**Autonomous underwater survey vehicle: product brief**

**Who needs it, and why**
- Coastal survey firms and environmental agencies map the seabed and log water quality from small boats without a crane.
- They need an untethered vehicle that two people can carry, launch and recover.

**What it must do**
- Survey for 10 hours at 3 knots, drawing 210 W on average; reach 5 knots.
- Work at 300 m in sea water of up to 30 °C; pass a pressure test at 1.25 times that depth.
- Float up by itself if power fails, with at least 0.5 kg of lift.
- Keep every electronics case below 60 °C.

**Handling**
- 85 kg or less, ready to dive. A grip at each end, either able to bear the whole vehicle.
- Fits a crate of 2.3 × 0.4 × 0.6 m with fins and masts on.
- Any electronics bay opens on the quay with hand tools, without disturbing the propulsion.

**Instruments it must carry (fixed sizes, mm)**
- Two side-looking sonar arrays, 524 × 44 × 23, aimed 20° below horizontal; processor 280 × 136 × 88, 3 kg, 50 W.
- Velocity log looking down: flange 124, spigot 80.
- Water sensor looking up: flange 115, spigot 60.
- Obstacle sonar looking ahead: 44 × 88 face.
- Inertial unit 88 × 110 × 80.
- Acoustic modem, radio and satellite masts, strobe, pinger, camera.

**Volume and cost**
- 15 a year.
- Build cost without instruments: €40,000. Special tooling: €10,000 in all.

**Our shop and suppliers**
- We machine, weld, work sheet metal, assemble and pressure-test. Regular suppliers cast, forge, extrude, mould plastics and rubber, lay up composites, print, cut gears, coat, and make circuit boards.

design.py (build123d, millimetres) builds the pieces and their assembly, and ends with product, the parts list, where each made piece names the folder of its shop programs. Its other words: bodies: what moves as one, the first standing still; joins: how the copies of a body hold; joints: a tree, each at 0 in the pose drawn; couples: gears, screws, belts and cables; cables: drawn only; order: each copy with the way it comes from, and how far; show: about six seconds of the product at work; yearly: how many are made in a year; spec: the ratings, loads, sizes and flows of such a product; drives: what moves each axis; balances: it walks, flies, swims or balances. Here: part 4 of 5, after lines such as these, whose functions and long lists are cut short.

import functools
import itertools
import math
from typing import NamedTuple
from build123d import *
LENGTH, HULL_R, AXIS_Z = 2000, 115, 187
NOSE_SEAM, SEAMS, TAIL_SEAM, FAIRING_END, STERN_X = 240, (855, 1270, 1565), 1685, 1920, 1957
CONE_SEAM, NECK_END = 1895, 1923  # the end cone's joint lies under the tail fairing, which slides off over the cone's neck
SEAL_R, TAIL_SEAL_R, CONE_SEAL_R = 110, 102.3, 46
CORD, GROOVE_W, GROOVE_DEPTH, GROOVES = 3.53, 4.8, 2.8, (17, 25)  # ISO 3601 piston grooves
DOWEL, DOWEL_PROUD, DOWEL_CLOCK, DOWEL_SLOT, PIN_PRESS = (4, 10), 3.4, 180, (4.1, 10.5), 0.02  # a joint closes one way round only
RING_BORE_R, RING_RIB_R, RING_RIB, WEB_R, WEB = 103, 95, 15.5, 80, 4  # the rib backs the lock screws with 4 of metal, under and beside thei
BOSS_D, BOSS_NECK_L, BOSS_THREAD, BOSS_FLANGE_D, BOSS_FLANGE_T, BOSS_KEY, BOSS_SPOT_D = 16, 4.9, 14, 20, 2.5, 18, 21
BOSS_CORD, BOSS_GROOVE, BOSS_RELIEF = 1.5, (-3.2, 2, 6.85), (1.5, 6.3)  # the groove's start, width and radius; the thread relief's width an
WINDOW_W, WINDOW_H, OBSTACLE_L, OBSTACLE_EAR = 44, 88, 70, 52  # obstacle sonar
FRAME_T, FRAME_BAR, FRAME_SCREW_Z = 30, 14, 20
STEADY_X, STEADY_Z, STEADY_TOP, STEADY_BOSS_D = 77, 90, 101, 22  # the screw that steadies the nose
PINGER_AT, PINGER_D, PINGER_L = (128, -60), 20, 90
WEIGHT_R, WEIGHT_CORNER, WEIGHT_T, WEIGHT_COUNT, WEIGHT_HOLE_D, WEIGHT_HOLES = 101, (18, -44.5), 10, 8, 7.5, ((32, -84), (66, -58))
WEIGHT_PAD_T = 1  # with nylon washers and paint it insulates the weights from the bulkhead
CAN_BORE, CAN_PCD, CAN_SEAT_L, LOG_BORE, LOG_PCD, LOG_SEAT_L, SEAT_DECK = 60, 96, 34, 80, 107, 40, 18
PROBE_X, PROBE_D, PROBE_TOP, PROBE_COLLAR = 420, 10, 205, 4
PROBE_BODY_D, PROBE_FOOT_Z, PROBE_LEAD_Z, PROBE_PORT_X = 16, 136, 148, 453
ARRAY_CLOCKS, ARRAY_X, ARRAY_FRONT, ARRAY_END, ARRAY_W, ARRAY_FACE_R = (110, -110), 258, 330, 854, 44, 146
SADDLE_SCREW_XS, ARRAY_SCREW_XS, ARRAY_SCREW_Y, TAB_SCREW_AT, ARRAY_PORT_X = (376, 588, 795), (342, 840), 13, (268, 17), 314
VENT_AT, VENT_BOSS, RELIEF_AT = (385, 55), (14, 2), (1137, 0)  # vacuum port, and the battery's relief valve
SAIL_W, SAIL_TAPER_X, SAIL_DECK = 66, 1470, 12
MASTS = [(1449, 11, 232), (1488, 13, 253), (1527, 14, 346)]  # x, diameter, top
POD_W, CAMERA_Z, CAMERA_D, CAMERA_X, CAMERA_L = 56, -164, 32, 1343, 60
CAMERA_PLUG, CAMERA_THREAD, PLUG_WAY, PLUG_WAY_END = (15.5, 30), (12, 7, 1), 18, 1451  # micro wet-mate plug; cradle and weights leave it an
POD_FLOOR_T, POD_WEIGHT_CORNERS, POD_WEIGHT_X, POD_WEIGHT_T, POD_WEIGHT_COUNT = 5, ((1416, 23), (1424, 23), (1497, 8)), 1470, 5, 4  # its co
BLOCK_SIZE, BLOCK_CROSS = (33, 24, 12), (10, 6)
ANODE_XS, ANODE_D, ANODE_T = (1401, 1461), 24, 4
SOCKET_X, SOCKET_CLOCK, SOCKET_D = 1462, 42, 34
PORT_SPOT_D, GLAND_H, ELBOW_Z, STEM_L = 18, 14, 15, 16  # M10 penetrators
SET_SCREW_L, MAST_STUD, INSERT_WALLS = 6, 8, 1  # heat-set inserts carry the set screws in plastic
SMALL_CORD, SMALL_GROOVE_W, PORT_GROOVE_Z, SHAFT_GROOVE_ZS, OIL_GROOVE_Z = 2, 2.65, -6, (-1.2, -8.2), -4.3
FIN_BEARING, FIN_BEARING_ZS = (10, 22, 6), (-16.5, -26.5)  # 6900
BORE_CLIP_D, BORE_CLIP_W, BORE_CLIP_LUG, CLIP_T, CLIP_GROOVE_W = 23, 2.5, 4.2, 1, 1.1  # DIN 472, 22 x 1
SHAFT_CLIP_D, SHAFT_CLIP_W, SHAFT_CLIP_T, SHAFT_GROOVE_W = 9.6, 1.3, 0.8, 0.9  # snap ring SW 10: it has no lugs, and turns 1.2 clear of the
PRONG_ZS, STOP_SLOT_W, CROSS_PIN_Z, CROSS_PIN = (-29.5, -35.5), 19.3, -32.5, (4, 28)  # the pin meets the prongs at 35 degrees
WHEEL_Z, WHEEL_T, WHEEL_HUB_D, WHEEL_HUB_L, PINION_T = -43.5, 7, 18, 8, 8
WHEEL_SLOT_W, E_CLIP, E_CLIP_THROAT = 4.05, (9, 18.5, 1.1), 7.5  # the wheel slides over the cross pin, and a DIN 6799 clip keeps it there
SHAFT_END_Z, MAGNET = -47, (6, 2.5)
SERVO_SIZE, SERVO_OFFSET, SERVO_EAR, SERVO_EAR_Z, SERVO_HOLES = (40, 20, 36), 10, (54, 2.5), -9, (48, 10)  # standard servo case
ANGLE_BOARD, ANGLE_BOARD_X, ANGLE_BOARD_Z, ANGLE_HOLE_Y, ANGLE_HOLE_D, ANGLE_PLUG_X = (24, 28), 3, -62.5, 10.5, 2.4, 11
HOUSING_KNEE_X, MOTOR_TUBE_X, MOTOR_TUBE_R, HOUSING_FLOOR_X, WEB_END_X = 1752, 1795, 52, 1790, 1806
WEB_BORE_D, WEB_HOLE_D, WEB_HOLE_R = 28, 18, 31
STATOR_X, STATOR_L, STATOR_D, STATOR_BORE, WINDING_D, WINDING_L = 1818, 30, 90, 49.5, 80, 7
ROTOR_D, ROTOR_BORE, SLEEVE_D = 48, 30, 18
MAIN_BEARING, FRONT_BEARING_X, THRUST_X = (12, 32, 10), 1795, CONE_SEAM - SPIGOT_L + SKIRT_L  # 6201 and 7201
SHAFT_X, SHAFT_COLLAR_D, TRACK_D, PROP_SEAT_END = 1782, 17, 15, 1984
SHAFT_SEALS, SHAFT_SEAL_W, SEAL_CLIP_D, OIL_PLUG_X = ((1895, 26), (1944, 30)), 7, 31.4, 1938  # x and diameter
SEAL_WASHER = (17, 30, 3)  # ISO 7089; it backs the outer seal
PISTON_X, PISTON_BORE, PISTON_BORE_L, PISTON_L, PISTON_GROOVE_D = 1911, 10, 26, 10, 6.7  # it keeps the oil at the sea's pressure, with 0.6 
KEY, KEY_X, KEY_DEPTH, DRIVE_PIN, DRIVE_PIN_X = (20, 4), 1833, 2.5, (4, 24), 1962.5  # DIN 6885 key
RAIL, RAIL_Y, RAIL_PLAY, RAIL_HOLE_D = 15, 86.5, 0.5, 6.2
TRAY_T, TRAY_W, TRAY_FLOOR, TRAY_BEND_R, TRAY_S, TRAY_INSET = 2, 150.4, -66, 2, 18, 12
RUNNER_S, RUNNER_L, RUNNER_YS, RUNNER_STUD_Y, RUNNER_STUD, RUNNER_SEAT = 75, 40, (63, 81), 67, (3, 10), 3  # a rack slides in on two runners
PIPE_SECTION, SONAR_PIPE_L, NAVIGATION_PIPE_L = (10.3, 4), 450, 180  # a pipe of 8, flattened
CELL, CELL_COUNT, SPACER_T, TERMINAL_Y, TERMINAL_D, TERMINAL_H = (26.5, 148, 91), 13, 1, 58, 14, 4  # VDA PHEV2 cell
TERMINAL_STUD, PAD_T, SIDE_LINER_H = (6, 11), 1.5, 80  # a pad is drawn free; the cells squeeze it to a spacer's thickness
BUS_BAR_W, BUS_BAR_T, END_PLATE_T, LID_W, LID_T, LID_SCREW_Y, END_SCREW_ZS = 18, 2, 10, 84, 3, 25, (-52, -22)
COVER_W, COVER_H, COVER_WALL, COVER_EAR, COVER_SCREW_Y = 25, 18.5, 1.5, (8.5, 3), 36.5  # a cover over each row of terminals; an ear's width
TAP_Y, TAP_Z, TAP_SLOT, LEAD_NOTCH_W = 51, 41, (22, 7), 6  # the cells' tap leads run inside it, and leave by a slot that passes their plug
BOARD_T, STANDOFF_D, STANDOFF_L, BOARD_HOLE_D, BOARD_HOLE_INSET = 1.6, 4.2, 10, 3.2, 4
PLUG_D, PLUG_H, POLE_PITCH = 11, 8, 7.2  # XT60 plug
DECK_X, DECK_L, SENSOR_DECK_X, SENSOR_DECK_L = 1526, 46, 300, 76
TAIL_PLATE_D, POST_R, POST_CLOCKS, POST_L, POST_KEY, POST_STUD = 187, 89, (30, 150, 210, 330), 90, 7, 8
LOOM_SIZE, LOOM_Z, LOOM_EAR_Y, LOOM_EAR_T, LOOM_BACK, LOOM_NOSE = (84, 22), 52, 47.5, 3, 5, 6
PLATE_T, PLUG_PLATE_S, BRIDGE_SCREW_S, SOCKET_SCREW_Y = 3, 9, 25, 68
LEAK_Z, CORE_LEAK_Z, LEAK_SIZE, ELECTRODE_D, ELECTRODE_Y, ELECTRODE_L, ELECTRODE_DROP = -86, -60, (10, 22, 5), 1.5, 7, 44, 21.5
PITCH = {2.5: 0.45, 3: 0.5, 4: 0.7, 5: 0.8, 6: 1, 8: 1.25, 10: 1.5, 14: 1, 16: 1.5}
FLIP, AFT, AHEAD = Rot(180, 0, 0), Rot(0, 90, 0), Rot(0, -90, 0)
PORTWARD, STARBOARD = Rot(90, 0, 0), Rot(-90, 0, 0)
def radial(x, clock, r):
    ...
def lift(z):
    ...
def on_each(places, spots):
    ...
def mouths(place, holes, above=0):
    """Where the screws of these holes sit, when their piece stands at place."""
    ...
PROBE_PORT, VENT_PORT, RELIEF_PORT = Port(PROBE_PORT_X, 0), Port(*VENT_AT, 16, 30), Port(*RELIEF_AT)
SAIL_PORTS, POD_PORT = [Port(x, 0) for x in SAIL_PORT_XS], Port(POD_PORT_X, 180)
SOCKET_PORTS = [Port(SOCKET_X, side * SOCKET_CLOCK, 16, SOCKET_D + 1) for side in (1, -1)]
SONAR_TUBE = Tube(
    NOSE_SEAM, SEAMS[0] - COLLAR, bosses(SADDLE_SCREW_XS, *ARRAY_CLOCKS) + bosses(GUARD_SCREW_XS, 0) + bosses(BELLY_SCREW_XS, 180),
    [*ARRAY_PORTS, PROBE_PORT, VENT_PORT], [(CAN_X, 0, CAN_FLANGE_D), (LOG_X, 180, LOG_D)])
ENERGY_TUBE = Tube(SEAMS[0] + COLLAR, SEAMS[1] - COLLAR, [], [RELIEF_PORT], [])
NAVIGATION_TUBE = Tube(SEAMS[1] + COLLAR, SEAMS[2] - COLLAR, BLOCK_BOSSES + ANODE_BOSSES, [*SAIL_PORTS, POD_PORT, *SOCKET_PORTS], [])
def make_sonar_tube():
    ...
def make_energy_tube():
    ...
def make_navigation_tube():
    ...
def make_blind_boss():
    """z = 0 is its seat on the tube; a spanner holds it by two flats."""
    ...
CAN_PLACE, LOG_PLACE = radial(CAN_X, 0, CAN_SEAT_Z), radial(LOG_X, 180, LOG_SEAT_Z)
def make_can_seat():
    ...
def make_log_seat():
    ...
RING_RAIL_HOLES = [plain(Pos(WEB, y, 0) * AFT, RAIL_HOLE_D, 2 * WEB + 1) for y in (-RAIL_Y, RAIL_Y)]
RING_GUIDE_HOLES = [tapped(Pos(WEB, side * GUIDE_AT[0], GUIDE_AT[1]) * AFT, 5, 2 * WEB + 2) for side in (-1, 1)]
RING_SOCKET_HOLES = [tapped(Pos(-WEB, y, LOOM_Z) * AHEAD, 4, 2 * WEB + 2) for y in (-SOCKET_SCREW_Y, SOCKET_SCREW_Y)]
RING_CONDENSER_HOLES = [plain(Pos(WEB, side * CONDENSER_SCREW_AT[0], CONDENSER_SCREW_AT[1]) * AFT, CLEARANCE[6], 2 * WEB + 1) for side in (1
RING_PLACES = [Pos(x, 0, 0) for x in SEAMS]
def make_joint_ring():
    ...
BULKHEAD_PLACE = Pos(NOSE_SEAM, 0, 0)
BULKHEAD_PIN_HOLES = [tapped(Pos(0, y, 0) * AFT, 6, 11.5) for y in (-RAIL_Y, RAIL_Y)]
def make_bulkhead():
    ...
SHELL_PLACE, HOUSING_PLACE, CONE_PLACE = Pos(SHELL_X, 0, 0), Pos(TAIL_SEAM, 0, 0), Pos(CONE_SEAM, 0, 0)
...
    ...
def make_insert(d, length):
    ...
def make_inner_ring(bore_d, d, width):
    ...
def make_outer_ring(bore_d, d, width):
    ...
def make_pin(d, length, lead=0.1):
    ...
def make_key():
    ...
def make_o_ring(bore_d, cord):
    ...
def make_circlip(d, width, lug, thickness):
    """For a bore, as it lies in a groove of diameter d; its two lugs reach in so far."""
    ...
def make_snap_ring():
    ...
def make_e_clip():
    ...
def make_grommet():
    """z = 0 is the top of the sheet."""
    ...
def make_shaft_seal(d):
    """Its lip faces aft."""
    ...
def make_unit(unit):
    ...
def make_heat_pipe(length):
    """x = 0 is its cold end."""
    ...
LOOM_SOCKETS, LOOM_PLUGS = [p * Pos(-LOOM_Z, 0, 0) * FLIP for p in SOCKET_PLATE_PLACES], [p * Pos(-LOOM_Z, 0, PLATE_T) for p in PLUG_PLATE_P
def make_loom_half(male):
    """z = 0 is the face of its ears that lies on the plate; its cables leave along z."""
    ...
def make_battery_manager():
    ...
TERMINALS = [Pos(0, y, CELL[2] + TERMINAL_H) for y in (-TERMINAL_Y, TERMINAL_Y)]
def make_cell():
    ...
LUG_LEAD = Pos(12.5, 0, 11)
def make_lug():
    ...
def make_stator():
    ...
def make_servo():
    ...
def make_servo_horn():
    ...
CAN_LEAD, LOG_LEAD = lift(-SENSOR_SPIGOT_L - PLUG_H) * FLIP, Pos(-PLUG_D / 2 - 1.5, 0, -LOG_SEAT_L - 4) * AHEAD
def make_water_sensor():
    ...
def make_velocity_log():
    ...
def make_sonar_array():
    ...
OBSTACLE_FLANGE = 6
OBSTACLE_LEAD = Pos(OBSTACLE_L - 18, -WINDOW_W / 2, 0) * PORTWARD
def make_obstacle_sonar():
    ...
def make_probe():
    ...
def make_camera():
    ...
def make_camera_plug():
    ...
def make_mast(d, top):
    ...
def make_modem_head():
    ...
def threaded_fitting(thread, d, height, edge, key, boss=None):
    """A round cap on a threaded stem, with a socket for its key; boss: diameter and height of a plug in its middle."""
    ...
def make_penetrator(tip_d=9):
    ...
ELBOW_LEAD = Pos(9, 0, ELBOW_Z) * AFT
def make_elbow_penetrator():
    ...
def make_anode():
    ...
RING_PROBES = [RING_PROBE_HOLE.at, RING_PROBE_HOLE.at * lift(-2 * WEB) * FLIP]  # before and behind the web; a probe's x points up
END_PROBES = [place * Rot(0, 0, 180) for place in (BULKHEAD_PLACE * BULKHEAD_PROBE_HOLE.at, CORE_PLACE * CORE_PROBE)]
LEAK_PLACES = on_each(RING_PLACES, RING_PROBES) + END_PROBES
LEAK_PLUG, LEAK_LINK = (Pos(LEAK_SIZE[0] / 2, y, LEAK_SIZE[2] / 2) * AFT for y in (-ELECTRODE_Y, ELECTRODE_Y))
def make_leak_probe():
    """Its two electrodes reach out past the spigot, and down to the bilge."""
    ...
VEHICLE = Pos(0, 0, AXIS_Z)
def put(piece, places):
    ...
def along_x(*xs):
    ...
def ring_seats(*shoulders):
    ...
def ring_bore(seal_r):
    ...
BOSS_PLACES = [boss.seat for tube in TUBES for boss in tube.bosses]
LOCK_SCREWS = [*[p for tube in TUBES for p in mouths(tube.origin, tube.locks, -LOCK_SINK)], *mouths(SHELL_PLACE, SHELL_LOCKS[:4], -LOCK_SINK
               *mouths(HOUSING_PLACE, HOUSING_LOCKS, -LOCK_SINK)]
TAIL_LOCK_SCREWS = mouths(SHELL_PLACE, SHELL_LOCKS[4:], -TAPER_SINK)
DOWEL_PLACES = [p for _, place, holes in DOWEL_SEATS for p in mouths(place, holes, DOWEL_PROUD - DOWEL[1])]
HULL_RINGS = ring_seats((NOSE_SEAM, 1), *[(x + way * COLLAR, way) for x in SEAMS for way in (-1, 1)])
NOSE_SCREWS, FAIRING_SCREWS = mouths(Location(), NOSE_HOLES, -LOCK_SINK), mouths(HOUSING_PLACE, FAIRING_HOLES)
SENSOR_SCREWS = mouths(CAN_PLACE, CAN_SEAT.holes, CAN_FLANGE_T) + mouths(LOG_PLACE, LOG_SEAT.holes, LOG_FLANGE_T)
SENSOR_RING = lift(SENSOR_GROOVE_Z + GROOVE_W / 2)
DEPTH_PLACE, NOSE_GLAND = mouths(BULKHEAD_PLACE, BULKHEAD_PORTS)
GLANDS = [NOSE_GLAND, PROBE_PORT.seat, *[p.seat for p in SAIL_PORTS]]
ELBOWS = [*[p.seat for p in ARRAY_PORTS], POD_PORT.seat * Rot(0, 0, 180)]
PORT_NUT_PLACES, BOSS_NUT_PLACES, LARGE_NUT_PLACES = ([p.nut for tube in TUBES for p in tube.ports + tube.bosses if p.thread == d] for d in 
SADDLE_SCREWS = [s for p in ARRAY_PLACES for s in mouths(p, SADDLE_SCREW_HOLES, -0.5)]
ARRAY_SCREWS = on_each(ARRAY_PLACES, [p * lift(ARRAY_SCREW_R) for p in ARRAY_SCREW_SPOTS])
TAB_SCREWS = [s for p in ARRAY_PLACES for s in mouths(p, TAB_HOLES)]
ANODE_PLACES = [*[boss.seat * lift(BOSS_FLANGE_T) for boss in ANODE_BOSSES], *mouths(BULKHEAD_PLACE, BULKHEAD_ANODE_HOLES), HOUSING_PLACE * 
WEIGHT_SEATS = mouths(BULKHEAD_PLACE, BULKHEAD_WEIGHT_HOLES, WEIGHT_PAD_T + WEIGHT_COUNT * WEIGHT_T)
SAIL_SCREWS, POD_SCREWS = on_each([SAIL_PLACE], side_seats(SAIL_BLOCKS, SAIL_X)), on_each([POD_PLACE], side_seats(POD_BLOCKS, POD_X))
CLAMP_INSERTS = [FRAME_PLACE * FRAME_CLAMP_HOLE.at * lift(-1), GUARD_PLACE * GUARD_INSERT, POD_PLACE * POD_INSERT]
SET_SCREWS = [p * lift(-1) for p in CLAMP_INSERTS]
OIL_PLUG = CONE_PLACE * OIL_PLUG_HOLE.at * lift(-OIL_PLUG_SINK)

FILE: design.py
MAST_PLACES = on_each([SAIL_PLACE], MAST_SPOTS)
PROBE_PLACE = Pos(PROBE_X, 0, PROBE_FOOT_Z)
RAIL_SCREWS = [s for p in RING_PLACES for s in mouths(p, RING_RAIL_HOLES)]
BRIDGE_XS = [x + BRIDGE_SCREW_S for x in SEAMS[:2]]
TRAY_SCREWS = [Pos(x, y, FLANGE_Z) for bay in BAYS for x in bay.screw_xs if x not in (SENSOR_DECK_X, DECK_X, *BRIDGE_XS) for y in (-RAIL_Y, RAIL_Y)]
RUNNER_PLACES = [p for bay in BAYS for p in bay.runners]
CONDENSER_PLACES = [p for bay in COOLED_BAYS.values() for p in bay.condensers]
CONDENSER_SCREWS = [s for bay in COOLED_BAYS.values() for s in mouths(Pos(bay.end + WEB, 0, 0), RING_CONDENSER_HOLES)]
UNIT_SCREWS = [*[p * lift(-TRAY_T) * FLIP for p in feet([*SONAR_BAY.units, *NAVIGATION_BAY.units, *DECK_UNITS])],
               *[p * lift(-PLATE_T) * FLIP for p in feet([DRIVER_UNIT])]]
STANDOFFS = [p for board in (SENSORS, POWER, BMS, NODE) for p in board.standoffs]
PACK_SCREWS = [*[s for p in END_PLATE_PLACES for s in mouths(p, END_SIDE_HOLES, TRAY_T)], *[s for p in END_PLATE_PLACES for s in mouths(p, END_TOP_HOLES, SPACER_T + LID_T)]]
CELL_PLACES = [Pos(x, 0, PACK_FLOOR) * Rot(0, 0, 180 * k) for k, x in enumerate(CELL_XS)]
CELL_GAP_XS = [CELL_XS[0] + (k - 0.5) * CELL_PITCH for k in range(CELL_COUNT + 1)]
FIN_BEARINGS = on_each(CARTRIDGE_PLACES, [lift(z) for z in FIN_BEARING_ZS])
THRUST_BEARINGS = along_x(THRUST_X, THRUST_X + MAIN_BEARING[2])
MOTOR_PLACE, FRONT_BEARING, INNER_SEAL, SEAL_BACKING, OUTER_SEAL, SEAL_CLIP = along_x(STATOR_X, FRONT_BEARING_X, INNER_SEAL_X, SEAL_WASHER_X, OUTER_SEAL_X, SEAL_CLIP_X)
NUT_SEATS = [Pos(FRONT_BEARING_X, 0, 0) * AHEAD, Pos(PROP_SEAT_END, 0, 0) * AFT]
ANGLE_PLACES = [p * lift(ANGLE_BOARD_Z) for p in FIN_PLACES]
FRAME_SEATS, GUARD_SEATS = [p * FLIP for p in mouths(FRAME_PLACE, FRAME_FOOT_HOLES, -FRAME_BAR)], on_each([GUARD_PLACE], GUARD_SCREWS)
WASHER_T, HUB_WASHER_T, WEIGHT_SCREW_L = 1.6, 4, (WEIGHT_COUNT + 1) * WEIGHT_T
POD_WEIGHT_SCREW_L = POD_FLOOR_T + (POD_WEIGHT_COUNT + 2) * POD_WEIGHT_T

if __name__ == "__main__":
    assembly = Compound(children=[
        VEHICLE * SONAR_TUBE.origin * make_sonar_tube(),  # Sonar tube-1
        VEHICLE * ENERGY_TUBE.origin * make_energy_tube(),  # Energy tube-1
        VEHICLE * NAVIGATION_TUBE.origin * make_navigation_tube(),  # Navigation tube-1
        *put(make_blind_boss(), BOSS_PLACES),  # Blind boss
        *put(make_o_ring(2 * BOSS_GROOVE[2], BOSS_CORD), on_each(BOSS_PLACES, [lift(BOSS_GROOVE[0] + BOSS_GROOVE[1] / 2)])),  # Boss O-ring
        *put(make_port_nut(BOSS_THREAD), BOSS_NUT_PLACES),  # Boss nut
        VEHICLE * CAN_PLACE * make_can_seat(),  # Can seat-1
        VEHICLE * LOG_PLACE * make_log_seat(),  # Log seat-1
        VEHICLE * BULKHEAD_PLACE * make_bulkhead(),  # Bulkhead-1
        *put(make_joint_ring(), RING_PLACES),  # Joint ring
        VEHICLE * SHELL_PLACE * make_tail_shell(),  # Tail shell-1
        VEHICLE * HOUSING_PLACE * make_tail_housing(),  # Tail housing-1
        VEHICLE * CONE_PLACE * make_end_cone(),  # End cone-1
        *put(make_o_ring(ring_bore(SEAL_R), CORD), HULL_RINGS),  # Hull O-ring
        *put(make_o_ring(ring_bore(TAIL_SEAL_R), CORD), ring_seats((TAIL_SEAM, -1))),  # Tail O-ring
        *put(make_o_ring(ring_bore(CONE_SEAL_R), CORD), ring_seats((CONE_SEAM, -1))),  # Cone O-ring
        *put(make_countersunk_screw(5, 12), LOCK_SCREWS),  # Lock screw
        *put(make_countersunk_screw(5, 14), TAIL_LOCK_SCREWS),  # Tail lock screw
        *put(make_pin(*DOWEL), DOWEL_PLACES),  # Dowel
        *put(make_guide_pin(), [s for p in RING_PLACES for s in mouths(p, RING_GUIDE_HOLES)]),  # Guide pin

        VEHICLE * make_nose_fairing(),  # Nose fairing-1
        *put(make_countersunk_screw(4, 12), NOSE_SCREWS + FAIRING_SCREWS),  # Fairing screw
        VEHICLE * Pos(STEADY_X, 0, STEADY_TOP) * make_button_screw(6, 25),  # Nose top screw-1
        *put(make_nose_weight(), WEIGHT_PLACES),  # Nose weight
        *put(make_weight_pad(), nose_plates(0, WEIGHT_PAD_T)),  # Weight pad

        *put(sleeve(6.4, 12, WASHER_T), WEIGHT_SEATS),  # Weight washer
        *put(make_cap_screw(6, WEIGHT_SCREW_L), [p * lift(WASHER_T) for p in WEIGHT_SEATS]),  # Weight screw
        VEHICLE * FRAME_PLACE * make_sonar_frame(),  # Sonar frame-1
        *put(sleeve(6.4, 12, WASHER_T), FRAME_SEATS + GUARD_SEATS),  # Washer
        *put(make_cap_screw(6, 25), [p * lift(WASHER_T) for p in FRAME_SEATS]),  # Frame screw
        VEHICLE * make_obstacle_sonar(),  # Obstacle sonar-1
        *put(make_cap_screw(5, 16), mouths(FRAME_PLACE, FRAME_SONAR_HOLES, OBSTACLE_FLANGE)),  # Obstacle sonar screw
        VEHICLE * Pos(PINGER_AT[0], PINGER_L / 2, PINGER_AT[1]) * PORTWARD * make_pin(PINGER_D, PINGER_L),  # Pinger-1
        VEHICLE * FRAME_PLACE * make_front_handle(),  # Front handle-1
        *put(make_cap_screw(6, 30), mouths(FRAME_PLACE, HANDLE_HOLES)),  # Front handle screw
        VEHICLE * DEPTH_PLACE * make_penetrator(12),  # Depth sensor-1
        *put(make_penetrator(), GLANDS),  # Penetrator
        *put(make_elbow_penetrator(), ELBOWS),  # Elbow penetrator
        *put(make_port_nut(10), PORT_NUT_PLACES),  # Port nut
        *put(make_port_nut(16), LARGE_NUT_PLACES),  # Large port nut

        VEHICLE * CAN_PLACE * make_water_sensor(),  # Water sensor-1
        VEHICLE * CAN_PLACE * SENSOR_RING * make_o_ring(ring_bore(CAN_BORE / 2), CORD),  # Can O-ring-1
        VEHICLE * LOG_PLACE * make_velocity_log(),  # Velocity log-1
        VEHICLE * LOG_PLACE * SENSOR_RING * make_o_ring(ring_bore(LOG_BORE / 2), CORD),  # Log O-ring-1
        *put(make_countersunk_screw(5, 20), SENSOR_SCREWS),  # Sensor screw
        VEHICLE * GUARD_PLACE * make_probe_guard(),  # Probe guard-1
        *put(make_cap_screw(6, 16), [p * lift(WASHER_T) for p in GUARD_SEATS]),  # Guard screw
        VEHICLE * PROBE_PLACE * make_probe(),  # Probe-1
        *put(make_insert(6, SET_SCREW_L), CLAMP_INSERTS),  # Clamp insert
        *put(make_set_screw(), SET_SCREWS),  # Set screw
        *put(make_array_saddle(), ARRAY_PLACES),  # Array saddle
        *put(make_countersunk_screw(6, 14), SADDLE_SCREWS),  # Saddle screw
        *put(make_sonar_array(), ARRAY_PLACES),  # Sonar array
        *put(make_cap_screw(5, 25), ARRAY_SCREWS),  # Array screw
        *put(make_array_fairing(), ARRAY_PLACES),  # Array fairing
        *put(make_countersunk_screw(3, 8), TAB_SCREWS),  # Array fairing screw
        VEHICLE * BELLY_PLACE * make_belly_fairing(),  # Belly fairing-1
        *put(make_trim_weight(), TRIM_PLACES),  # Trim weight
        *put(make_countersunk_screw(6, 25), mouths(BELLY_PLACE, BELLY_HOLES)),  # Belly screw
        VEHICLE * VENT_PORT.seat * threaded_fitting(16, VENT_PORT.spot - 1, 3.5, 2, 6, VENT_BOSS),  # Vacuum plug-1
        VEHICLE * RELIEF_PORT.seat * threaded_fitting(10, RELIEF_PORT.spot - 1, 5, 3, 5),  # Relief valve-1

        *put(make_fairing_block(), BLOCK_PLACES),  # Fairing block
        *put(make_button_screw(6, 20), [p * lift(BLOCK_SIZE[2]) for p in BLOCK_PLACES]),  # Block screw
        VEHICLE * SAIL_PLACE * make_sail(),  # Sail-1
        *put(make_button_screw(4, 25), SAIL_SCREWS + MAST_SCREWS),  # Sail screw
        VEHICLE * MODEM_PLACE * make_modem_head(),  # Modem head-1
        *put(make_cap_screw(4, 20), mouths(MODEM_PLACE, MODEM_TAPS, SAIL_DECK)),  # Modem screw
        VEHICLE * MAST_BAR_PLACE * make_mast_bar(),  # Mast bar-1
        VEHICLE * MAST_PLACES[0] * make_mast(*MASTS[0][1:]),  # Strobe mast-1
        VEHICLE * MAST_PLACES[1] * make_mast(*MASTS[1][1:]),  # Satellite mast-1
        VEHICLE * MAST_PLACES[2] * make_mast(*MASTS[2][1:]),  # Radio mast-1
        VEHICLE * POD_PLACE * make_pod(),  # Pod-1
        *put(make_button_screw(4, 20), POD_SCREWS[:4]),  # Pod front screw
        *put(make_button_screw(4, 16), POD_SCREWS[4:]),  # Pod rear screw
        *put(make_pod_weight(), POD_WEIGHT_PLACES),  # Pod weight
        VEHICLE * POD_PLACE * POD_WEIGHT_HOLE.at * make_countersunk_screw(6, POD_WEIGHT_SCREW_L),  # Pod weight screw-1
        VEHICLE * POD_WEIGHT_PLACES[-1] * lift(POD_WEIGHT_T) * make_lock_nut(6),  # Pod weight nut-1
        VEHICLE * CAMERA_PLACE * make_camera(),  # Camera-1
        VEHICLE * CAMERA_PLACE * lift(CAMERA_L) * make_camera_plug(),  # Camera plug-1
        *put(threaded_fitting(16, SOCKET_D, 6, 1.5, 6), [p.seat for p in SOCKET_PORTS]),  # Service socket
        *put(make_anode(), ANODE_PLACES),  # Anode
        *put(make_countersunk_screw(6, 12), [p * lift(ANODE_T) for p in ANODE_PLACES]),  # Anode screw
        VEHICLE * LOOP_PLACE * make_rear_handle(),  # Rear handle-1
        VEHICLE * LOOP_PLACE * LOOP_SEATS[0] * make_cap_screw(5, 14),  # Rear handle short screw-1
        VEHICLE * LOOP_PLACE * LOOP_SEATS[1] * make_cap_screw(5, 20),  # Rear handle long screw-1
        VEHICLE * HOUSING_PLACE * make_tail_fairing(),  # Tail fairing-1
        VEHICLE * FOAM_PLACE * make_tail_float(),  # Tail float-1

        *put(make_sonar_rail(), SONAR_BAY.rails),  # Sonar rail
        *put(make_energy_rail(), ENERGY_BAY.rails),  # Energy rail
        *put(make_navigation_rail(), NAVIGATION_BAY.rails),  # Navigation rail
        *put(make_cap_screw(6, 20), RAIL_SCREWS),  # Rail screw
        *put(make_cap_screw(6, 10), mouths(BULKHEAD_PLACE, BULKHEAD_PIN_HOLES)),  # Rail pilot screw
        VEHICLE * SONAR_BAY.tray_place * make_sonar_tray(),  # Sonar tray-1
        VEHICLE * ENERGY_BAY.tray_place * make_energy_tray(),  # Energy tray-1
        VEHICLE * NAVIGATION_BAY.tray_place * make_navigation_tray(),  # Navigation tray-1
        *put(make_button_screw(4, 8), TRAY_SCREWS),  # Tray screw
        *put(make_runner(), RUNNER_PLACES),  # Runner
        *put(make_pin(*RUNNER_STUD, 0.03), on_each(RUNNER_PLACES, [RUNNER_STUD_AT])),  # Runner stud
        *put(make_lock_nut(3), on_each(RUNNER_PLACES, [RUNNER_NUT_AT])),  # Runner nut
        *put(make_grommet(), [on_floor(*p) for bay in BAYS for p in bay.lead_holes]),  # Grommet
        *put(make_heat_pipe(SONAR_PIPE_L), SONAR_BAY.pipes),  # Sonar heat pipe
        *put(make_heat_pipe(NAVIGATION_PIPE_L), NAVIGATION_BAY.pipes),  # Navigation heat pipe
        *put(make_condenser_block(), CONDENSER_PLACES),  # Condenser block
        *put(make_button_screw(6, 20), CONDENSER_SCREWS),  # Condenser screw
        VEHICLE * DECK_PLACE * make_deck(),  # Deck-1
        VEHICLE * SENSOR_DECK_PLACE * make_sensor_deck(),  # Sensor deck-1
        *put(make_button_screw(4, 10), deck_screws(SENSOR_DECK_PLACE) + deck_screws(DECK_PLACE)),  # Deck screw
        VEHICLE * TAIL_PLATE_PLACE * make_tail_plate(),  # Tail plate-1
        *put(make_post(), POST_PLACES),  # Post
        *put(make_button_screw(4, 10), [p * lift(POST_L + PLATE_T) for p in POST_PLACES]),  # Post screw
        *put(make_socket_plate(), SOCKET_PLATE_PLACES),  # Socket plate
        *put(make_button_screw(4, 10), [s for p in RING_PLACES for s in mouths(p, RING_SOCKET_HOLES, PLATE_T)]),  # Socket plate screw
        *put(make_plug_bridge(), PLUG_PLATE_PLACES[:2]),  # Plug bridge
        *put(make_button_screw(4, 10), [Pos(x, y, FLANGE_Z + PLATE_T) for x in BRIDGE_XS for y in (-RAIL_Y, RAIL_Y)]),  # Bridge screw
        *put(make_loom_half(False), LOOM_SOCKETS),  # Loom socket
        *put(make_loom_half(True), LOOM_PLUGS),  # Loom plug
        *put(make_button_screw(3, 6), on_each(LOOM_SOCKETS + LOOM_PLUGS, [p * lift(LOOM_EAR_T) for p in LOOM_EARS])),  # Loom screw
        VEHICLE * SONAR_UNIT.place * make_unit(SONAR_UNIT),  # Sonar processor-1
        VEHICLE * LOG_UNIT.place * make_unit(LOG_UNIT),  # Log electronics-1
        VEHICLE * INERTIAL_UNIT.place * make_unit(INERTIAL_UNIT),  # Inertial unit-1
        VEHICLE * COMPUTER.place * make_unit(COMPUTER),  # Computer-1
        VEHICLE * SWITCH_UNIT.place * make_unit(SWITCH_UNIT),  # Network switch-1
        VEHICLE * RADIO_UNIT.place * make_unit(RADIO_UNIT),  # Radio unit-1
        VEHICLE * MODEM_UNIT.place * make_unit(MODEM_UNIT),  # Modem unit-1
        VEHICLE * BACKUP_UNIT.place * make_unit(BACKUP_UNIT),  # Backup battery-1
        VEHICLE * KEY_UNIT.place * make_unit(KEY_UNIT),  # Magnetic switch-1
        VEHICLE * COUPLER_UNIT.place * make_unit(COUPLER_UNIT),  # Charge coupler-1
        VEHICLE * DRIVER_UNIT.place * make_unit(DRIVER_UNIT),  # Motor driver-1
        *put(make_button_screw(4, 8), UNIT_SCREWS),  # Unit screw
        VEHICLE * SENSORS.place * make_sensor_board(),  # Sensor board-1
        VEHICLE * NODE.place * make_node_board(),  # Node board-1
        VEHICLE * POWER.place * make_power_board(),  # Power board-1
        VEHICLE * BMS.place * make_battery_manager(),  # Battery manager-1
        *put(sleeve(3, STANDOFF_D, STANDOFF_L), STANDOFFS),  # Standoff
        *put(make_button_screw(3, 6), [p * lift(STANDOFF_L + BOARD_T) for p in STANDOFFS]),  # Board screw
        *put(make_leak_probe(), LEAK_PLACES),  # Leak probe
        *put(make_button_screw(3, 25), on_each(RING_PLACES, [RING_PROBES[0] * lift(LEAK_SIZE[2])])),  # Ring probe screw
        *put(make_lock_nut(3), on_each(RING_PLACES, [RING_PROBES[1] * lift(LEAK_SIZE[2])])),  # Ring probe nut
        VEHICLE * END_PROBES[0] * lift(LEAK_SIZE[2]) * make_button_screw(3, 10),  # Bulkhead probe screw-1
        VEHICLE * END_PROBES[1] * lift(LEAK_SIZE[2]) * make_tapping_screw(2.9, 13, 5.5, 2.4),  # Core probe screw-1

        VEHICLE * on_floor(PACK_X) * make_floor_liner(),  # Floor liner-1
        *put(make_cell(), CELL_PLACES),  # Cell
        *put(make_side_liner(), SIDE_LINER_PLACES),  # Side liner
        *put(make_cell_spacer(), [across(CELL_GAP_XS[k], SPACER_T) for k in (0, -1)]),  # Cell spacer
        *put(make_cell_pad(), [across(x, PAD_T) for x in CELL_GAP_XS[1:-1]]),  # Cell pad
        *put(make_end_plate(), END_PLATE_PLACES),  # End plate
        VEHICLE * LINER_PLACE * make_lid_liner(),  # Lid liner-1
        VEHICLE * LID_PLACE * make_pack_lid(),  # Pack lid-1
        *put(make_button_screw(5, 12), PACK_SCREWS),  # Pack screw
        *put(make_bus_bar(), BUS_BAR_PLACES),  # Bus bar
        *put(make_lug(), LUG_PLACES),  # Cable lug
        *put(make_lock_nut(6), on_each(CELL_PLACES, [p * lift(BUS_BAR_T) for p in TERMINALS])),  # Terminal nut
        *put(make_terminal_cover(), COVER_PLACES),  # Terminal cover
        *put(make_button_screw(3, 6), mouths(LID_PLACE, LID_TAPS, COVER_EAR[1])),  # Cover screw

        *put(make_fin_cartridge(), CARTRIDGE_PLACES),  # Fin cartridge
        *put(make_countersunk_screw(4, 10), [s for p in CARTRIDGE_PLACES for s in mouths(p, CARTRIDGE_HOLES)]),  # Cartridge screw
        *put(make_o_ring(2 * PORT_GROOVE_R, SMALL_CORD), on_each(CARTRIDGE_PLACES, [lift(PORT_GROOVE_Z + SMALL_GROOVE_W / 2)])),  # Cartridge O-ring
        *put(make_o_ring(2 * (SHAFT_GROOVE_R - SMALL_CORD), SMALL_CORD), on_each(CARTRIDGE_PLACES, [lift(z + SMALL_GROOVE_W / 2) for z in SHAFT_GROOVE_ZS])),  # Fin shaft O-ring
        *put(make_fin_shaft(), CARTRIDGE_PLACES),  # Fin shaft
        *put(make_inner_ring(*FIN_BEARING), FIN_BEARINGS),  # Fin bearing inner
        *put(make_outer_ring(*FIN_BEARING), FIN_BEARINGS),  # Fin bearing outer
        *put(make_bearing_spacer(), on_each(CARTRIDGE_PLACES, [lift(SPACER_Z)])),  # Bearing spacer
        *put(make_circlip(BORE_CLIP_D, BORE_CLIP_W, BORE_CLIP_LUG, CLIP_T), on_each(CARTRIDGE_PLACES, [lift(FIN_BEARING_ZS[1] - CLIP_T)])),  # Bore circlip
        *put(make_snap_ring(), on_each(CARTRIDGE_PLACES, [lift(FIN_BEARING_ZS[1] - SHAFT_CLIP_T)])),  # Shaft circlip
        *put(make_fin_wheel(), on_each(CARTRIDGE_PLACES, [lift(WHEEL_Z)])),  # Fin wheel
        *put(make_e_clip(), on_each(CARTRIDGE_PLACES, [lift(WHEEL_Z - E_CLIP[2])])),  # Wheel clip
        *put(make_pin(*CROSS_PIN), on_each(CARTRIDGE_PLACES, [Pos(CROSS_PIN[1] / 2, 0, CROSS_PIN_Z) * AHEAD])),  # Cross pin
        *put(make_pin(*MAGNET, 0.03), on_each(CARTRIDGE_PLACES, [lift(SHAFT_END_Z)])),  # Magnet
        *put(make_fin(), FIN_PLACES),  # Fin
        *put(make_countersunk_screw(4, 10), on_each(FIN_PLACES, [FIN_HOLE.at * lift(-0.1)])),  # Fin screw

        VEHICLE * CORE_PLACE * make_servo_core(),  # Servo core-1
        *put(make_cap_screw(4, 20), on_each([CORE_PLACE], CORE_SCREWS)),  # Core screw
        *put(make_servo(), SERVO_PLACES),  # Servo
        *put(make_servo_horn(), PINION_PLACES),  # Servo horn
        *put(make_tapping_screw(2.9, 9.5, 5.5, 2.4), on_each(SERVO_PLACES, [p * lift(SERVO_EAR[1]) for p in EAR_SPOTS])),  # Servo screw
        *put(make_pinion(), PINION_PLACES),  # Pinion
        *put(make_cap_screw(2.5, 12), [s for p in PINION_PLACES for s in mouths(p, PINION_HOLES)]),  # Pinion screw
        *put(make_angle_board(), ANGLE_PLACES),  # Angle board
        *put(make_tapping_screw(2.2, 6.5, 4.2, 1.8), on_each(FIN_PLACES, [p * lift(BOARD_T) for p in ANGLE_SPOTS])),  # Angle board screw

        VEHICLE * MOTOR_PLACE * make_stator(),  # Stator-1
        VEHICLE * MOTOR_PLACE * sleeve(ROTOR_BORE, ROTOR_D, STATOR_L),  # Rotor-1
        VEHICLE * Pos(ROTOR_HUB_X, 0, 0) * Rot(90, 0, 0) * make_rotor_hub(),  # Rotor hub-1
        VEHICLE * Pos(KEY_X, 0, JOURNAL_R - KEY_DEPTH) * make_key(),  # Key-1
        VEHICLE * SHAFT_PLACE * make_propeller_shaft(),  # Propeller shaft-1
        VEHICLE * FRONT_BEARING * make_inner_ring(*MAIN_BEARING),  # Front bearing inner-1
        VEHICLE * FRONT_BEARING * make_outer_ring(*MAIN_BEARING),  # Front bearing outer-1
        *put(make_inner_ring(*MAIN_BEARING), THRUST_BEARINGS),  # Thrust bearing inner
        *put(make_outer_ring(*MAIN_BEARING), THRUST_BEARINGS),  # Thrust bearing outer
        VEHICLE * RETAINER_PLACE * make_bearing_retainer(),  # Bearing retainer-1
        *put(make_countersunk_screw(3, 10), mouths(RETAINER_PLACE, RETAINER_HOLES)),  # Retainer screw
        VEHICLE * INNER_SEAL * make_shaft_seal(INNER_SEAL_D),  # Inner shaft seal-1
        VEHICLE * OUTER_SEAL * make_shaft_seal(OUTER_SEAL_D),  # Outer shaft seal-1
        VEHICLE * SEAL_BACKING * sleeve(*SEAL_WASHER),  # Seal washer-1
        VEHICLE * PISTON_PLACE * make_oil_piston(),  # Oil piston-1
        VEHICLE * PISTON_PLACE * make_o_ring(PISTON_GROOVE_D, SMALL_CORD),  # Piston O-ring-1
        VEHICLE * SEAL_CLIP * make_circlip(SEAL_CLIP_D, *SEAL_CLIP_SIZE),  # Seal circlip-1
        VEHICLE * OIL_PLUG * make_countersunk_screw(6, 12),  # Oil plug-1
        VEHICLE * NUT_SEATS[0] * sleeve(8.4, 16, WASHER_T),  # Shaft washer-1
        VEHICLE * NUT_SEATS[1] * sleeve(8.4, 21, HUB_WASHER_T),  # Hub washer-1
        *put(make_lock_nut(NUT_D), [NUT_SEATS[0] * lift(WASHER_T), NUT_SEATS[1] * lift(HUB_WASHER_T)]),  # Shaft nut
        VEHICLE * Pos(DRIVE_PIN_X, DRIVE_PIN[1] / 2, 0) * PORTWARD * make_pin(*DRIVE_PIN),  # Drive pin-1
        VEHICLE * PROP_PLACE * make_propeller(),  # Propeller-1
    ])


# ================================================================ cables
def world(point):
    return [round(v, 2) for v in Vector(point) + Vector(0, 0, AXIS_Z)]


def way_of(place, length=1):
    return [round(length * v, 4) for v in place.z_axis.direction]


def lead(d, finish, *route):
    """A cable in the hull along these corners (points or places), each bent at a little over three diameters."""
    route = [p.position if isinstance(p, Location) else Vector(p) for p in route]
    runs = [(b - a).normalized() for a, b in zip(route, route[1:])]
    marks = [(route[0], runs[0])]
    for corner, before, after in zip(route[1:], runs, runs[1:]):
        back = 3.2 * d * math.tan(math.radians(before.get_angle(after)) / 2)
        marks += [(corner - before * back, before), (corner + after * back, after)] if back > 0.3 else []
    marks.append((route[-1], runs[-1]))
    return {"d": d, "finish": f"{finish} rubber", "through": [["hull", world(p), [round(v, 4) for v in way]] for p, way in marks]}


def level(plug, height):
    """The point straight out from a plug at that z, or at that x if the plug looks along the hull."""
    p = plug.position
    return (height, p.Y, p.Z) if abs(plug.z_axis.direction.X) > 0.9 else (p.X, p.Y, height)


def jumper(d, finish, a, b, height, *between, then=None):
    """A cable that rises from plug a to that height, passes the points between, and drops into plug b from the same level, or from then."""
    return lead(d, finish, a, level(a, height), *[(*p, height)[:3] for p in between], level(b, then or height), b)


def outside(gland):
    return gland * lift(GLAND_H)


def inside(fitting):
    return fitting * lift(-STEM_L) * FLIP


LOW, LANE, OVER_PLUGS, HIGH, TAIL_LEVEL = 50, 68, 78, 86, 1632  # the levels at which the looms run
UPPER_ROW, LOWER_ROW = LOOM_Z + 5, LOOM_Z - 5
PAST_CORE_X, WEB_LEAD_X = 1726, HOUSING_FLOOR_X - 4
SAIL_GLANDS = [p.seat for p in SAIL_PORTS]
DATA_SOCKET, CHARGE_SOCKET = [inside(p.seat) for p in SOCKET_PORTS]
LEAK_PLUGS = [p * LEAK_PLUG for p in LEAK_PLACES]


class Contact(NamedTuple):
    """Where a cable passes through the connector of a joint ring."""
    ring: int
    y: float
    z: float = UPPER_ROW


def loom(d, finish, *route):
    """A cable that runs aft through section joints; it ends on both sides of each connector."""
    cables, run, straight = [], [], 2 * d + 2
    for stop in route:
        if isinstance(stop, Contact):
            front, rear = ((halves[stop.ring] * lift(LOOM_BACK)).position.X for halves in (LOOM_SOCKETS, LOOM_PLUGS))
            cables.append(lead(d, finish, *run, (front - straight, *stop[1:]), (front, *stop[1:])))
            run = [(rear, *stop[1:]), (rear + straight, *stop[1:])]
        else:
            run.append(stop)
    return [*cables, lead(d, finish, *run)]


def rise(plug, height, *between):
    return [plug, level(plug, height), *[(*p, height) for p in between]]


def drop(plug, height, *between):
    return [*[(*p, height) for p in between], level(plug, height), plug]


def tap_lead(d, finish, start, lane, slot_x, plug, height):
    """From a point on a bar or lug along the inside of a terminal cover, out by its slot, and over it to the battery manager."""
    x, y, _ = start
    bends = [(x, y), *([(x - 12, lane)] if lane != y else []), (PACK_X + slot_x, lane)]
    return lead(d, finish, start, *[(*p, TAP_Z) for p in bends], *drop(plug, height, bends[-1], (plug.position.X + 25, lane)))


def tap_leads(name, bars):
    """A harness has two branches, which pass the front and the rear half of its row of bars."""
    lane = math.copysign(TAP_Y, bars[0].position.Y)
    return [tap_lead(2.5, "white", (bar.position.X, lane, TERMINAL_Z + BUS_BAR_T), lane, 2 * end, BMS.plug(name) * Pos(-2 * end, 0, 0), LANE - 9 + 1.5 * end)
            for end, bar in ((-1, bars[0]), (1, bars[-1]))]


def bulkhead_lead(d, fitting, name, back_y):
    """Its bight under the sensor deck lets the bulkhead stand off 150 while it is plugged."""
    (_, y, z), far, near = fitting.position, SENSOR_DECK_X + 25, NOSE_SEAM + 5
    return lead(d, "black", inside(fitting), (far, y, z), (far, back_y, z), (near, back_y, z), *drop(SENSORS.plug(name), LOW - 6, (near, back_y)))


def array_leads(elbow, name):
    """Inside, the lead climbs between the rail and the tube's wall."""
    plug, stem = SONAR_UNIT.plug(name), inside(elbow)
    x, side, turn = plug.position.X, math.copysign(1, plug.position.Y), (stem * lift(13)).position
    return [lead(4, "black", elbow * ELBOW_LEAD, elbow * ELBOW_LEAD * lift(ARRAY_FRONT - ARRAY_PORT_X - 9)),
            lead(4, "black", stem, turn, turn + Vector(20, 0, 0), (x - 25, side * 100, -14), (x - 25, side * 100, 18), *drop(plug, LOW + 2, (x - 25, side * 80)))]


def mast_leads(k):
    """The bight outside lets the sail be lifted off its blocks, and the one inside lets the rack be drawn back."""
    gland, stud, plug = SAIL_GLANDS[k + 1], MAST_PLACES[k] * lift(-SAIL_DECK), RADIO_UNIT.plug(f"mast {k + 1}")
    bight, out, back, turn_x = (gland.position.X - 26, -21 * (-1) ** k), 88 - 4 * k, 65 + 4 * k, 1344 - 5 * k
    return [lead(3, "black", *rise(outside(gland), 140, bight), (*bight, 162), *drop(stud, 171)),
            lead(3, "black", *rise(inside(gland), out, (1385, -12), (turn_x, -12)), *drop(plug, back, (turn_x, plug.position.Y)))]


def motor_lead(d, finish, plug, y, z, clock):
    hole = radial(WEB_LEAD_X, clock, WEB_HOLE_R)
    return lead(d, finish, plug, plug * lift(11), (TAIL_LEVEL, y, z), (PAST_CORE_X, y, z), hole * Pos(-8, 0, 0), hole * Pos(STATOR_X - WINDING_L - WEB_LEAD_X, 0, 0))


def fin_leads(k, port):
    servo, board = SERVO_PLACES[k] * SERVO_LEAD, FIN_PLACES[k] * lift(ANGLE_BOARD_Z + BOARD_T + 1.5)
    power, sensor = NODE.plug(f"power {port}"), NODE.plug(f"sensor {port}")
    side = board * Pos(-64, 23, -5.5)
    return [lead(3, "red", servo, servo * lift(18), level(power, 1607 + 4 * k), power),
            lead(3, "white", board * Pos(ANGLE_PLUG_X, 0, 0), board * Pos(ANGLE_PLUG_X + 16, 0, 0), board * Pos(ANGLE_PLUG_X + 16, 23, -5.5), side,
                 (1636, side.position.Y, side.position.Z + 6), level(sensor, 1599), sensor)]


# Supply rails
#   BAT    48 V, 16 A   13 cells in series, 44 Ah; battery manager in the minus lead, 20 A fuse on the power board, whose battery plug
#                       is pulled for service. The manager reads all 14 nodes: pack minus, the 12 bus bars, and pack plus by the red
#                       lead, which also feeds it. The charger is ashore, and feeds BAT through a fuse and a diode with no switch
#                       between, so it wakes a flat pack too
#   MAIN   48 V, 16 A   BAT through a soft-start transistor switch; through a 5 A fuse to the computer and the node board
#   DRIVE  48 V, 12 A   MAIN through a second such switch, to the motor driver, which drives the stator (three phases, Hall lead)
#   FORE   48 V, 1.1 A  MAIN through a third, and a 3 A fuse: the sonar processor alone
#   SENSE  48 V, 0.3 A  MAIN through a 2 A fuse of its own, with no switch: the sensor board
#   12 V   2 x 5 A      node board: each converter feeds two servos, of 0.8 A each at their rated torque and 1.5 A stalled
#   12 V   1 A          sensor board: obstacle sonar, log electronics, water sensor, probe
#   5 V    0.2 A each   node board: four angle boards and a leak probe; sensor board: depth sensor and leak probes
#   24 V   2 A          computer: inertial unit, network switch, radios, modem and camera, each over its data lead
#   7.2 V  0.5 A        backup battery: radio unit, strobe and locator; the pinger has its own cell
# Data: sonar processor and obstacle sonar by Ethernet to the switch; log by RS-422 to the inertial unit; water sensor and probe by
# RS-232, and depth sensor by I2C, to the sensor board; sensor board, node board and battery manager by RS-485 to the computer.
# Stop circuit: the magnetic switch stays as a hand magnet sets it through the hull, and cuts MAIN. It sinks 8 mA against a hold-off of
# 1 k, so damp can't stand in for it, and its line has an empty contact on each side in the ring's connector. DRIVE is live only while the
# computer's watchdog holds the run line and no charger is plugged in, and the computer reads it back. A wet probe cuts nothing: the computer
# sheds FORE, calls by modem and drives to the surface, in 4 minutes from 300 m, with depth sensor, log, obstacle sonar and all probes live.
# A cable is drawn as one sheath over all its cores; each tap harness has a core for every bus bar on its side, and each tap and the
# plus lead a 0.5 A fuse at its ring terminal; a lead that passes a port gets its plug after that and the nut
CABLES = [
    # battery
    jumper(5, "black", LUG_PLACES[0] * LUG_LEAD, BMS.plug("cells"), LANE - 8),
    jumper(5, "black", BMS.plug("load"), POWER.plug("battery") * Pos(0, -POLE_PITCH / 2, 0), OVER_PLUGS),
    jumper(5, "red", LUG_PLACES[1] * LUG_LEAD, POWER.plug("battery") * Pos(0, POLE_PITCH / 2, 0), LANE + 2, (1200, 56), (1100, 56)),
    *tap_leads("starboard taps", BUS_BAR_PLACES[::2]), *tap_leads("port taps", BUS_BAR_PLACES[1::2]),
    tap_lead(1.5, "red", (LUG_PLACES[1] * Pos(8, -4.5, BUS_BAR_T)).position, TAP_Y - 2.5, 6, BMS.plug("plus"), LANE - 4),
    # power
    *loom(7, "orange", *rise(POWER.plug("motor"), OVER_PLUGS, (1213, 22)), Contact(1, 22), (1330, 22, LANE - 2), (1510, 22, LANE - 2), Contact(2, 22),
          (TAIL_LEVEL, 22, UPPER_ROW), *drop(DRIVER_UNIT.plug("supply"), TAIL_LEVEL)),
    *loom(4, "red", *rise(SONAR_UNIT.plug("supply"), UPPER_ROW), Contact(0, 22), *drop(POWER.plug("forward"), HIGH + 3, (930, 22), (1090, 6))),
    *loom(4, "red", *rise(POWER.plug("computer"), OVER_PLUGS - 6, (1212, 11)), Contact(1, 11), *drop(COMPUTER.plug("supply"), UPPER_ROW - 1, (1345, 11))),
    *loom(4, "red", *rise(POWER.plug("tail"), LANE - 4, (1208, 1)), Contact(1, 2, LOWER_ROW), (1330, 2, LOWER_ROW), (1380, 2, LANE - 7), (1515, 2, LANE - 7), Contact(2, 2, LOWER_ROW),
          (1613, 2, LOWER_ROW), *drop(NODE.plug("supply"), 1613)),
    *loom(5, "red", *rise(POWER.plug("charge"), OVER_PLUGS + 2, (1140, 34), (1200, 34)), Contact(1, 34), *drop(COUPLER_UNIT.plug("loom"), LANE, (1340, 38), (1500, 38))),
    lead(4, "red", CHARGE_SOCKET, CHARGE_SOCKET * lift(17), (1420, 52, 70), (1355, 50, 80), (1355, 72, 56), *drop(COUPLER_UNIT.plug("socket"), LOW, (1480, 72))),
    *loom(3, "red", *rise(SENSORS.plug("supply"), UPPER_ROW, (400, 33)), Contact(0, 33), *drop(POWER.plug("sensors"), HIGH - 1, (930, 29), (1020, 27))),
    # stop circuit and leak probes; a link joins the two probes of a ring
    *loom(4, "yellow", *rise(POWER.plug("control"), LANE - 8, (1208, -12)), Contact(1, -10, LOWER_ROW), (1320, -10, LOWER_ROW), *drop(COMPUTER.plug("control"), LOWER_ROW - 7, (1350, -10))),
    *loom(2.5, "yellow", *rise(POWER.plug("key"), LANE - 2, (1140, -24), (1200, -24)), Contact(1, -24, LOWER_ROW), *drop(KEY_UNIT.plug("board"), LOWER_ROW - 3, (1310, -24), (1350, -76), (1490, -76))),
    *[jumper(2, "yellow", LEAK_PLACES[2 * k] * LEAK_LINK, LEAK_PLUGS[2 * k + 1], -70) for k in range(len(SEAMS))],
    lead(2, "yellow", *rise(LEAK_PLUGS[6], -12), (330, 0, -10), (330, 14, -2), (250, 14, -2), *drop(SENSORS.plug("leak 1"), LOW - 12, (250, 32))),
    lead(2, "yellow", *rise(LEAK_PLUGS[0], 0), *drop(SENSORS.plug("leak 2"), LOW - 8, (780, -10))),
    lead(2, "yellow", *rise(LEAK_PLUGS[2], -20), (1255, -58, 20), *drop(POWER.plug("leak"), LOW + 2, (1255, -55), (1170, -44))),
    lead(2, "yellow", *rise(LEAK_PLUGS[4], -46), (1530, 48, -46), COMPUTER.plug("leak")),
    lead(2, "yellow", *rise(LEAK_PLUGS[7], -46), (1704, -12, -50), (1632, -12, -50), *drop(NODE.plug("leak"), 1604)),
    # data
    *loom(5, "blue", *rise(SONAR_UNIT.plug("ethernet"), UPPER_ROW), Contact(0, -18), (925, -20, LANE + 6), (1200, -21, LANE + 6), Contact(1, -18),
          *drop(SWITCH_UNIT.plug("sonar"), UPPER_ROW, (1370, -18))),
    *loom(4, "blue", *rise(SENSORS.plug("ethernet"), LANE + 2, (400, -27), (790, -27)), Contact(0, -27), (925, -28, LANE + 6), (1200, -28, LANE + 6), Contact(1, -27),
          *drop(SWITCH_UNIT.plug("obstacle"), UPPER_ROW, (1390, -24))),
    *loom(3, "grey", *rise(LOG_UNIT.plug("inertial"), UPPER_ROW, (400, -36)), Contact(0, -36), (925, -36, LANE + 6), (1200, -36, LANE + 6), Contact(1, -36),
          *drop(INERTIAL_UNIT.plug("log"), UPPER_ROW)),
    *loom(3, "grey", *rise(SENSORS.plug("bus"), LANE - 4, (440, -8), (800, -8)), Contact(0, -8), (925, -7, LANE + 4), (1215, -7, LANE + 4), Contact(1, -8),
          *drop(COMPUTER.plug("fore bus"), LANE + 6, (1325, -5), (1360, 0))),
    *loom(3, "grey", *rise(BMS.plug("bus"), LANE - 2, (1040, 0)), (1150, -3, HIGH - 6), (1212, 0, HIGH - 6), Contact(1, 1), *drop(COMPUTER.plug("pack"), HIGH - 6, (1335, 8), (1400, 36))),
    *loom(3, "grey", *rise(COMPUTER.plug("aft bus"), LOW + 4, (1528, -24)), Contact(2, -24, LOWER_ROW), (TAIL_LEVEL - 2, -24, LOWER_ROW), *drop(NODE.plug("bus"), TAIL_LEVEL - 2)),
    jumper(2.5, "grey", NODE.plug("command"), DRIVER_UNIT.plug("command"), 1617),  # three cores in a four-way plug, which fits no angle board's socket
    jumper(4, "blue", COMPUTER.plug("inertial"), INERTIAL_UNIT.plug("computer"), LOW - 10),
    *[jumper(4, "blue", COMPUTER.plug(name), unit.plug("computer"), LOW - 10) for name, unit in (("switch", SWITCH_UNIT), ("radio", RADIO_UNIT), ("modem", MODEM_UNIT))],
    lead(4, "blue", DATA_SOCKET, DATA_SOCKET * lift(17), (1420, -48, 76), (1360, -48, 84), (1360, -22, 92), (1440, -20, 92), *drop(SWITCH_UNIT.plug("socket"), LANE - 4)),
    jumper(3, "red", BACKUP_UNIT.plug("radio"), RADIO_UNIT.plug("backup"), LOW + 4),
    # sensors of the nose and the sonar section; the log's lead comes round the tray's front edge
    lead(4, "black", OBSTACLE_LEAD, OBSTACLE_LEAD * lift(-NOSE_GLAND.position.Y - WINDOW_W / 2), outside(NOSE_GLAND) * lift(40), outside(NOSE_GLAND)),
    bulkhead_lead(4, NOSE_GLAND, "obstacle", -22), bulkhead_lead(3, DEPTH_PLACE, "depth", 26),
    lead(3, "black", PROBE_PLACE * Pos(PROBE_BODY_D / 2, 0, PROBE_LEAD_Z - PROBE_FOOT_Z), level(PROBE_PORT.seat, PROBE_LEAD_Z), outside(PROBE_PORT.seat)),
    jumper(3, "black", inside(PROBE_PORT.seat), SENSORS.plug("probe"), OVER_PLUGS, (400, 28)),
    lead(3.5, "black", *rise(CAN_PLACE * CAN_LEAD, OVER_PLUGS), *drop(SENSORS.plug("water"), LOW - 6)),
    jumper(3, "black", LOG_UNIT.plug("supply"), SENSORS.plug("log"), LOW - 12),
    lead(5, "black", LOG_PLACE * LOG_LEAD, *[LOG_PLACE * LOG_LEAD * Pos(0, -y, run) for y, run in ((0, 60), (25, 160), (25, 255))], level(LOG_UNIT.plug("head"), NOSE_SEAM + 4), LOG_UNIT.plug("head")),
    *array_leads(ELBOWS[0], "port array"), *array_leads(ELBOWS[1], "starboard array"),
    # sail and pod
    lead(4, "black", *rise(MODEM_PLACE, 168, (1338, 0)), *drop(outside(SAIL_GLANDS[0]), 142, (1338, 0))),
    lead(4, "black", *rise(inside(SAIL_GLANDS[0]), HIGH - 1, (1305, 0)), *drop(MODEM_UNIT.plug("head"), LANE - 6, (1305, -61))),
    *[cable for k in range(len(MASTS)) for cable in mast_leads(k)],
    lead(4, "black", CAMERA_PLACE * lift(CAMERA_L + CAMERA_PLUG[1]), (PLUG_WAY_END - 4, 0, CAMERA_Z),
         *[(x, y, -138) for x, y in ((PLUG_WAY_END - 4, -4), (1416, -13), (1350, -13), (1350, 13), (1388, 13))],
         ELBOWS[2] * ELBOW_LEAD * lift(9), ELBOWS[2] * ELBOW_LEAD),
    lead(4, "black", *rise(inside(POD_PORT.seat), -82, (1340, -12), (1340, CAMERA_WAY[1]), CAMERA_WAY), level(COMPUTER.plug("camera"), CAMERA_WAY[0]), COMPUTER.plug("camera")),
    # drives
    motor_lead(7, "orange", DRIVER_UNIT.plug("phases"), 3, 3, -30), motor_lead(3.5, "grey", DRIVER_UNIT.plug("hall"), 2, -5, -150),
    *[cable for k, port in enumerate((2, 1, 3, 4)) for cable in fin_leads(k, port)],
]


# ================================================================ pieces, joins and order of assembly
ALUMINIUM, SHEET, STAINLESS = "aluminium 6061-T6", "aluminium 5052-H32", "stainless steel 316"
YELLOW, ANODISED, BLACK = "#ffd400 paint", "black anodised aluminium", "black plastic"


def made(name, material, finish):
    return {name: {"folder": name.lower().replace(" ", "_"), "material": material, "finish": finish}}


def fasteners(bought, *names, material=STAINLESS, finish="stainless steel"):
    """Stainless screws and nuts are A4-70. Each screw, port nut and boss nut is locked by a nylon patch on its thread that the standard's name leaves out"""
    return {name: {"bought": bought, "material": material, "finish": finish} for name in names}


def o_ring(bore_d, cord):
    """A stock size; it is drawn as it lies in its groove, stretched by 1 to 4 per cent."""
    return {"bought": f"ORING {bore_d:g}x{cord:g}", "material": "rubber NBR", "finish": "black rubber"}


def thread(at, d, length, pitch, male=False):
    return {"male": male, "d": d, "pitch": pitch, "from": list(at.position), "to": list((at * lift(-length)).position)}


def item(bought, grams, finish=BLACK, material=ALUMINIUM, holes=(), stem=None, stems_at=(Location(),), **more):
    threads = [thread(h.at, h.d, h.thread, h.pitch) for h in holes] + [thread(at, *stem, male=True) for at in stems_at if stem]
    return {"bought": bought, "grams": grams, "finish": finish, "material": material, **({"threads": threads} if threads else {}), **more}


def n(name, first=1, count=1):
    return [f"{name}-{k}" for k in range(first, first + count)]


def of(name, k, each=1):
    """The copies of a piece that belong to the k-th of several like places."""
    return n(name, k * each + 1, each)


def step(copies, way, travel=40):
    return {"put": n(copies) if isinstance(copies, str) else copies, "from": way_of(way) if isinstance(way, Location) else way, "travel": travel}


def singly(name, places, first=1, travel=40):
    """One step a copy, each along its own axis."""
    return [step(n(name, first + k), p, travel) for k, p in enumerate(places)]


def group(name, steps, way, travel):
    return [{"group": name, "steps": steps}, step(["@" + name], way, travel)]


UP, DOWN, FORE, STERN, PORT_SIDE, STARBOARD_SIDE = [0, 0, 1], [0, 0, -1], [-1, 0, 0], [1, 0, 0], [0, -1, 0], [0, 1, 0]
SERVO = "brushless servo 12 V 18 W, 150:1, 1.1 N m rated, 2.1 N m peak"
MOTOR = "frameless brushless motor 90 x 30, 48 V 500 W, with Hall sensors"
THRUST_BEARING = "7201 angular-contact ball bearing 12 x 32 x 10"
BEARING_STEEL = "stainless steel 420"
STEM, LARGE_STEM = (10, STEM_L, PITCH[10]), (16, STEM_L, PITCH[16])
PIECES = {
    **{k: v for name in ("Sonar tube", "Energy tube", "Navigation tube", "Can seat", "Log seat", "Tail shell", "End cone") for k, v in made(name, ALUMINIUM, YELLOW).items()},
    **{k: v for name in ("Blind boss", "Bulkhead", "Joint ring", "Tail housing", "Fin cartridge", "Fairing block") for k, v in made(name, ALUMINIUM, ANODISED).items()},
    **{k: v for name in ("Sonar rail", "Energy rail", "Navigation rail", "End plate", "Bearing spacer", "Rotor hub") for k, v in made(name, ALUMINIUM, "aluminium").items()},
    **{k: v for name in ("Sonar tray", "Energy tray", "Navigation tray", "Deck", "Sensor deck", "Tail plate", "Pack lid", "Socket plate", "Plug bridge")
       for k, v in made(name, SHEET, "aluminium").items()},
    **{k: v for name in ("Nose fairing", "Tail fairing", "Sail") for k, v in made(name, "PA12", YELLOW).items()},
    **{k: v for name in ("Fin", "Propeller", "Array fairing") for k, v in made(name, "PA12", "black paint").items()},
    **{k: v for name in ("Fin shaft", "Pinion", "Propeller shaft", "Bearing retainer", "Pod weight") for k, v in made(name, STAINLESS, "stainless steel").items()},
    **{k: v for name in ("Trim weight", "Nose weight") for k, v in made(name, STAINLESS, "black paint").items()},
    **{k: v for name in ("Sonar frame", "Mast bar", "Oil piston") for k, v in made(name, "acetal (POM)", "white plastic").items()},
    **{k: v for name in ("Cell spacer", "Lid liner", "Floor liner", "Side liner", "Weight pad") for k, v in made(name, "PC V0", BLACK).items()},
    **{k: v for name in ("Node board", "Sensor board", "Power board", "Angle board") for k, v in made(name, "FR4", "green plastic").items()},
    **made("Front handle", ALUMINIUM, "#8e9194 paint"), **made("Rear handle", ALUMINIUM, "#8e9194 paint"), **made("Array saddle", ALUMINIUM, "black paint"),
    **made("Probe guard", "PA12", "#8e9194 paint"), **made("Pod", "PA12", "#b4b6b8 paint"), **made("Belly fairing", "PA12", "#55585c paint"),
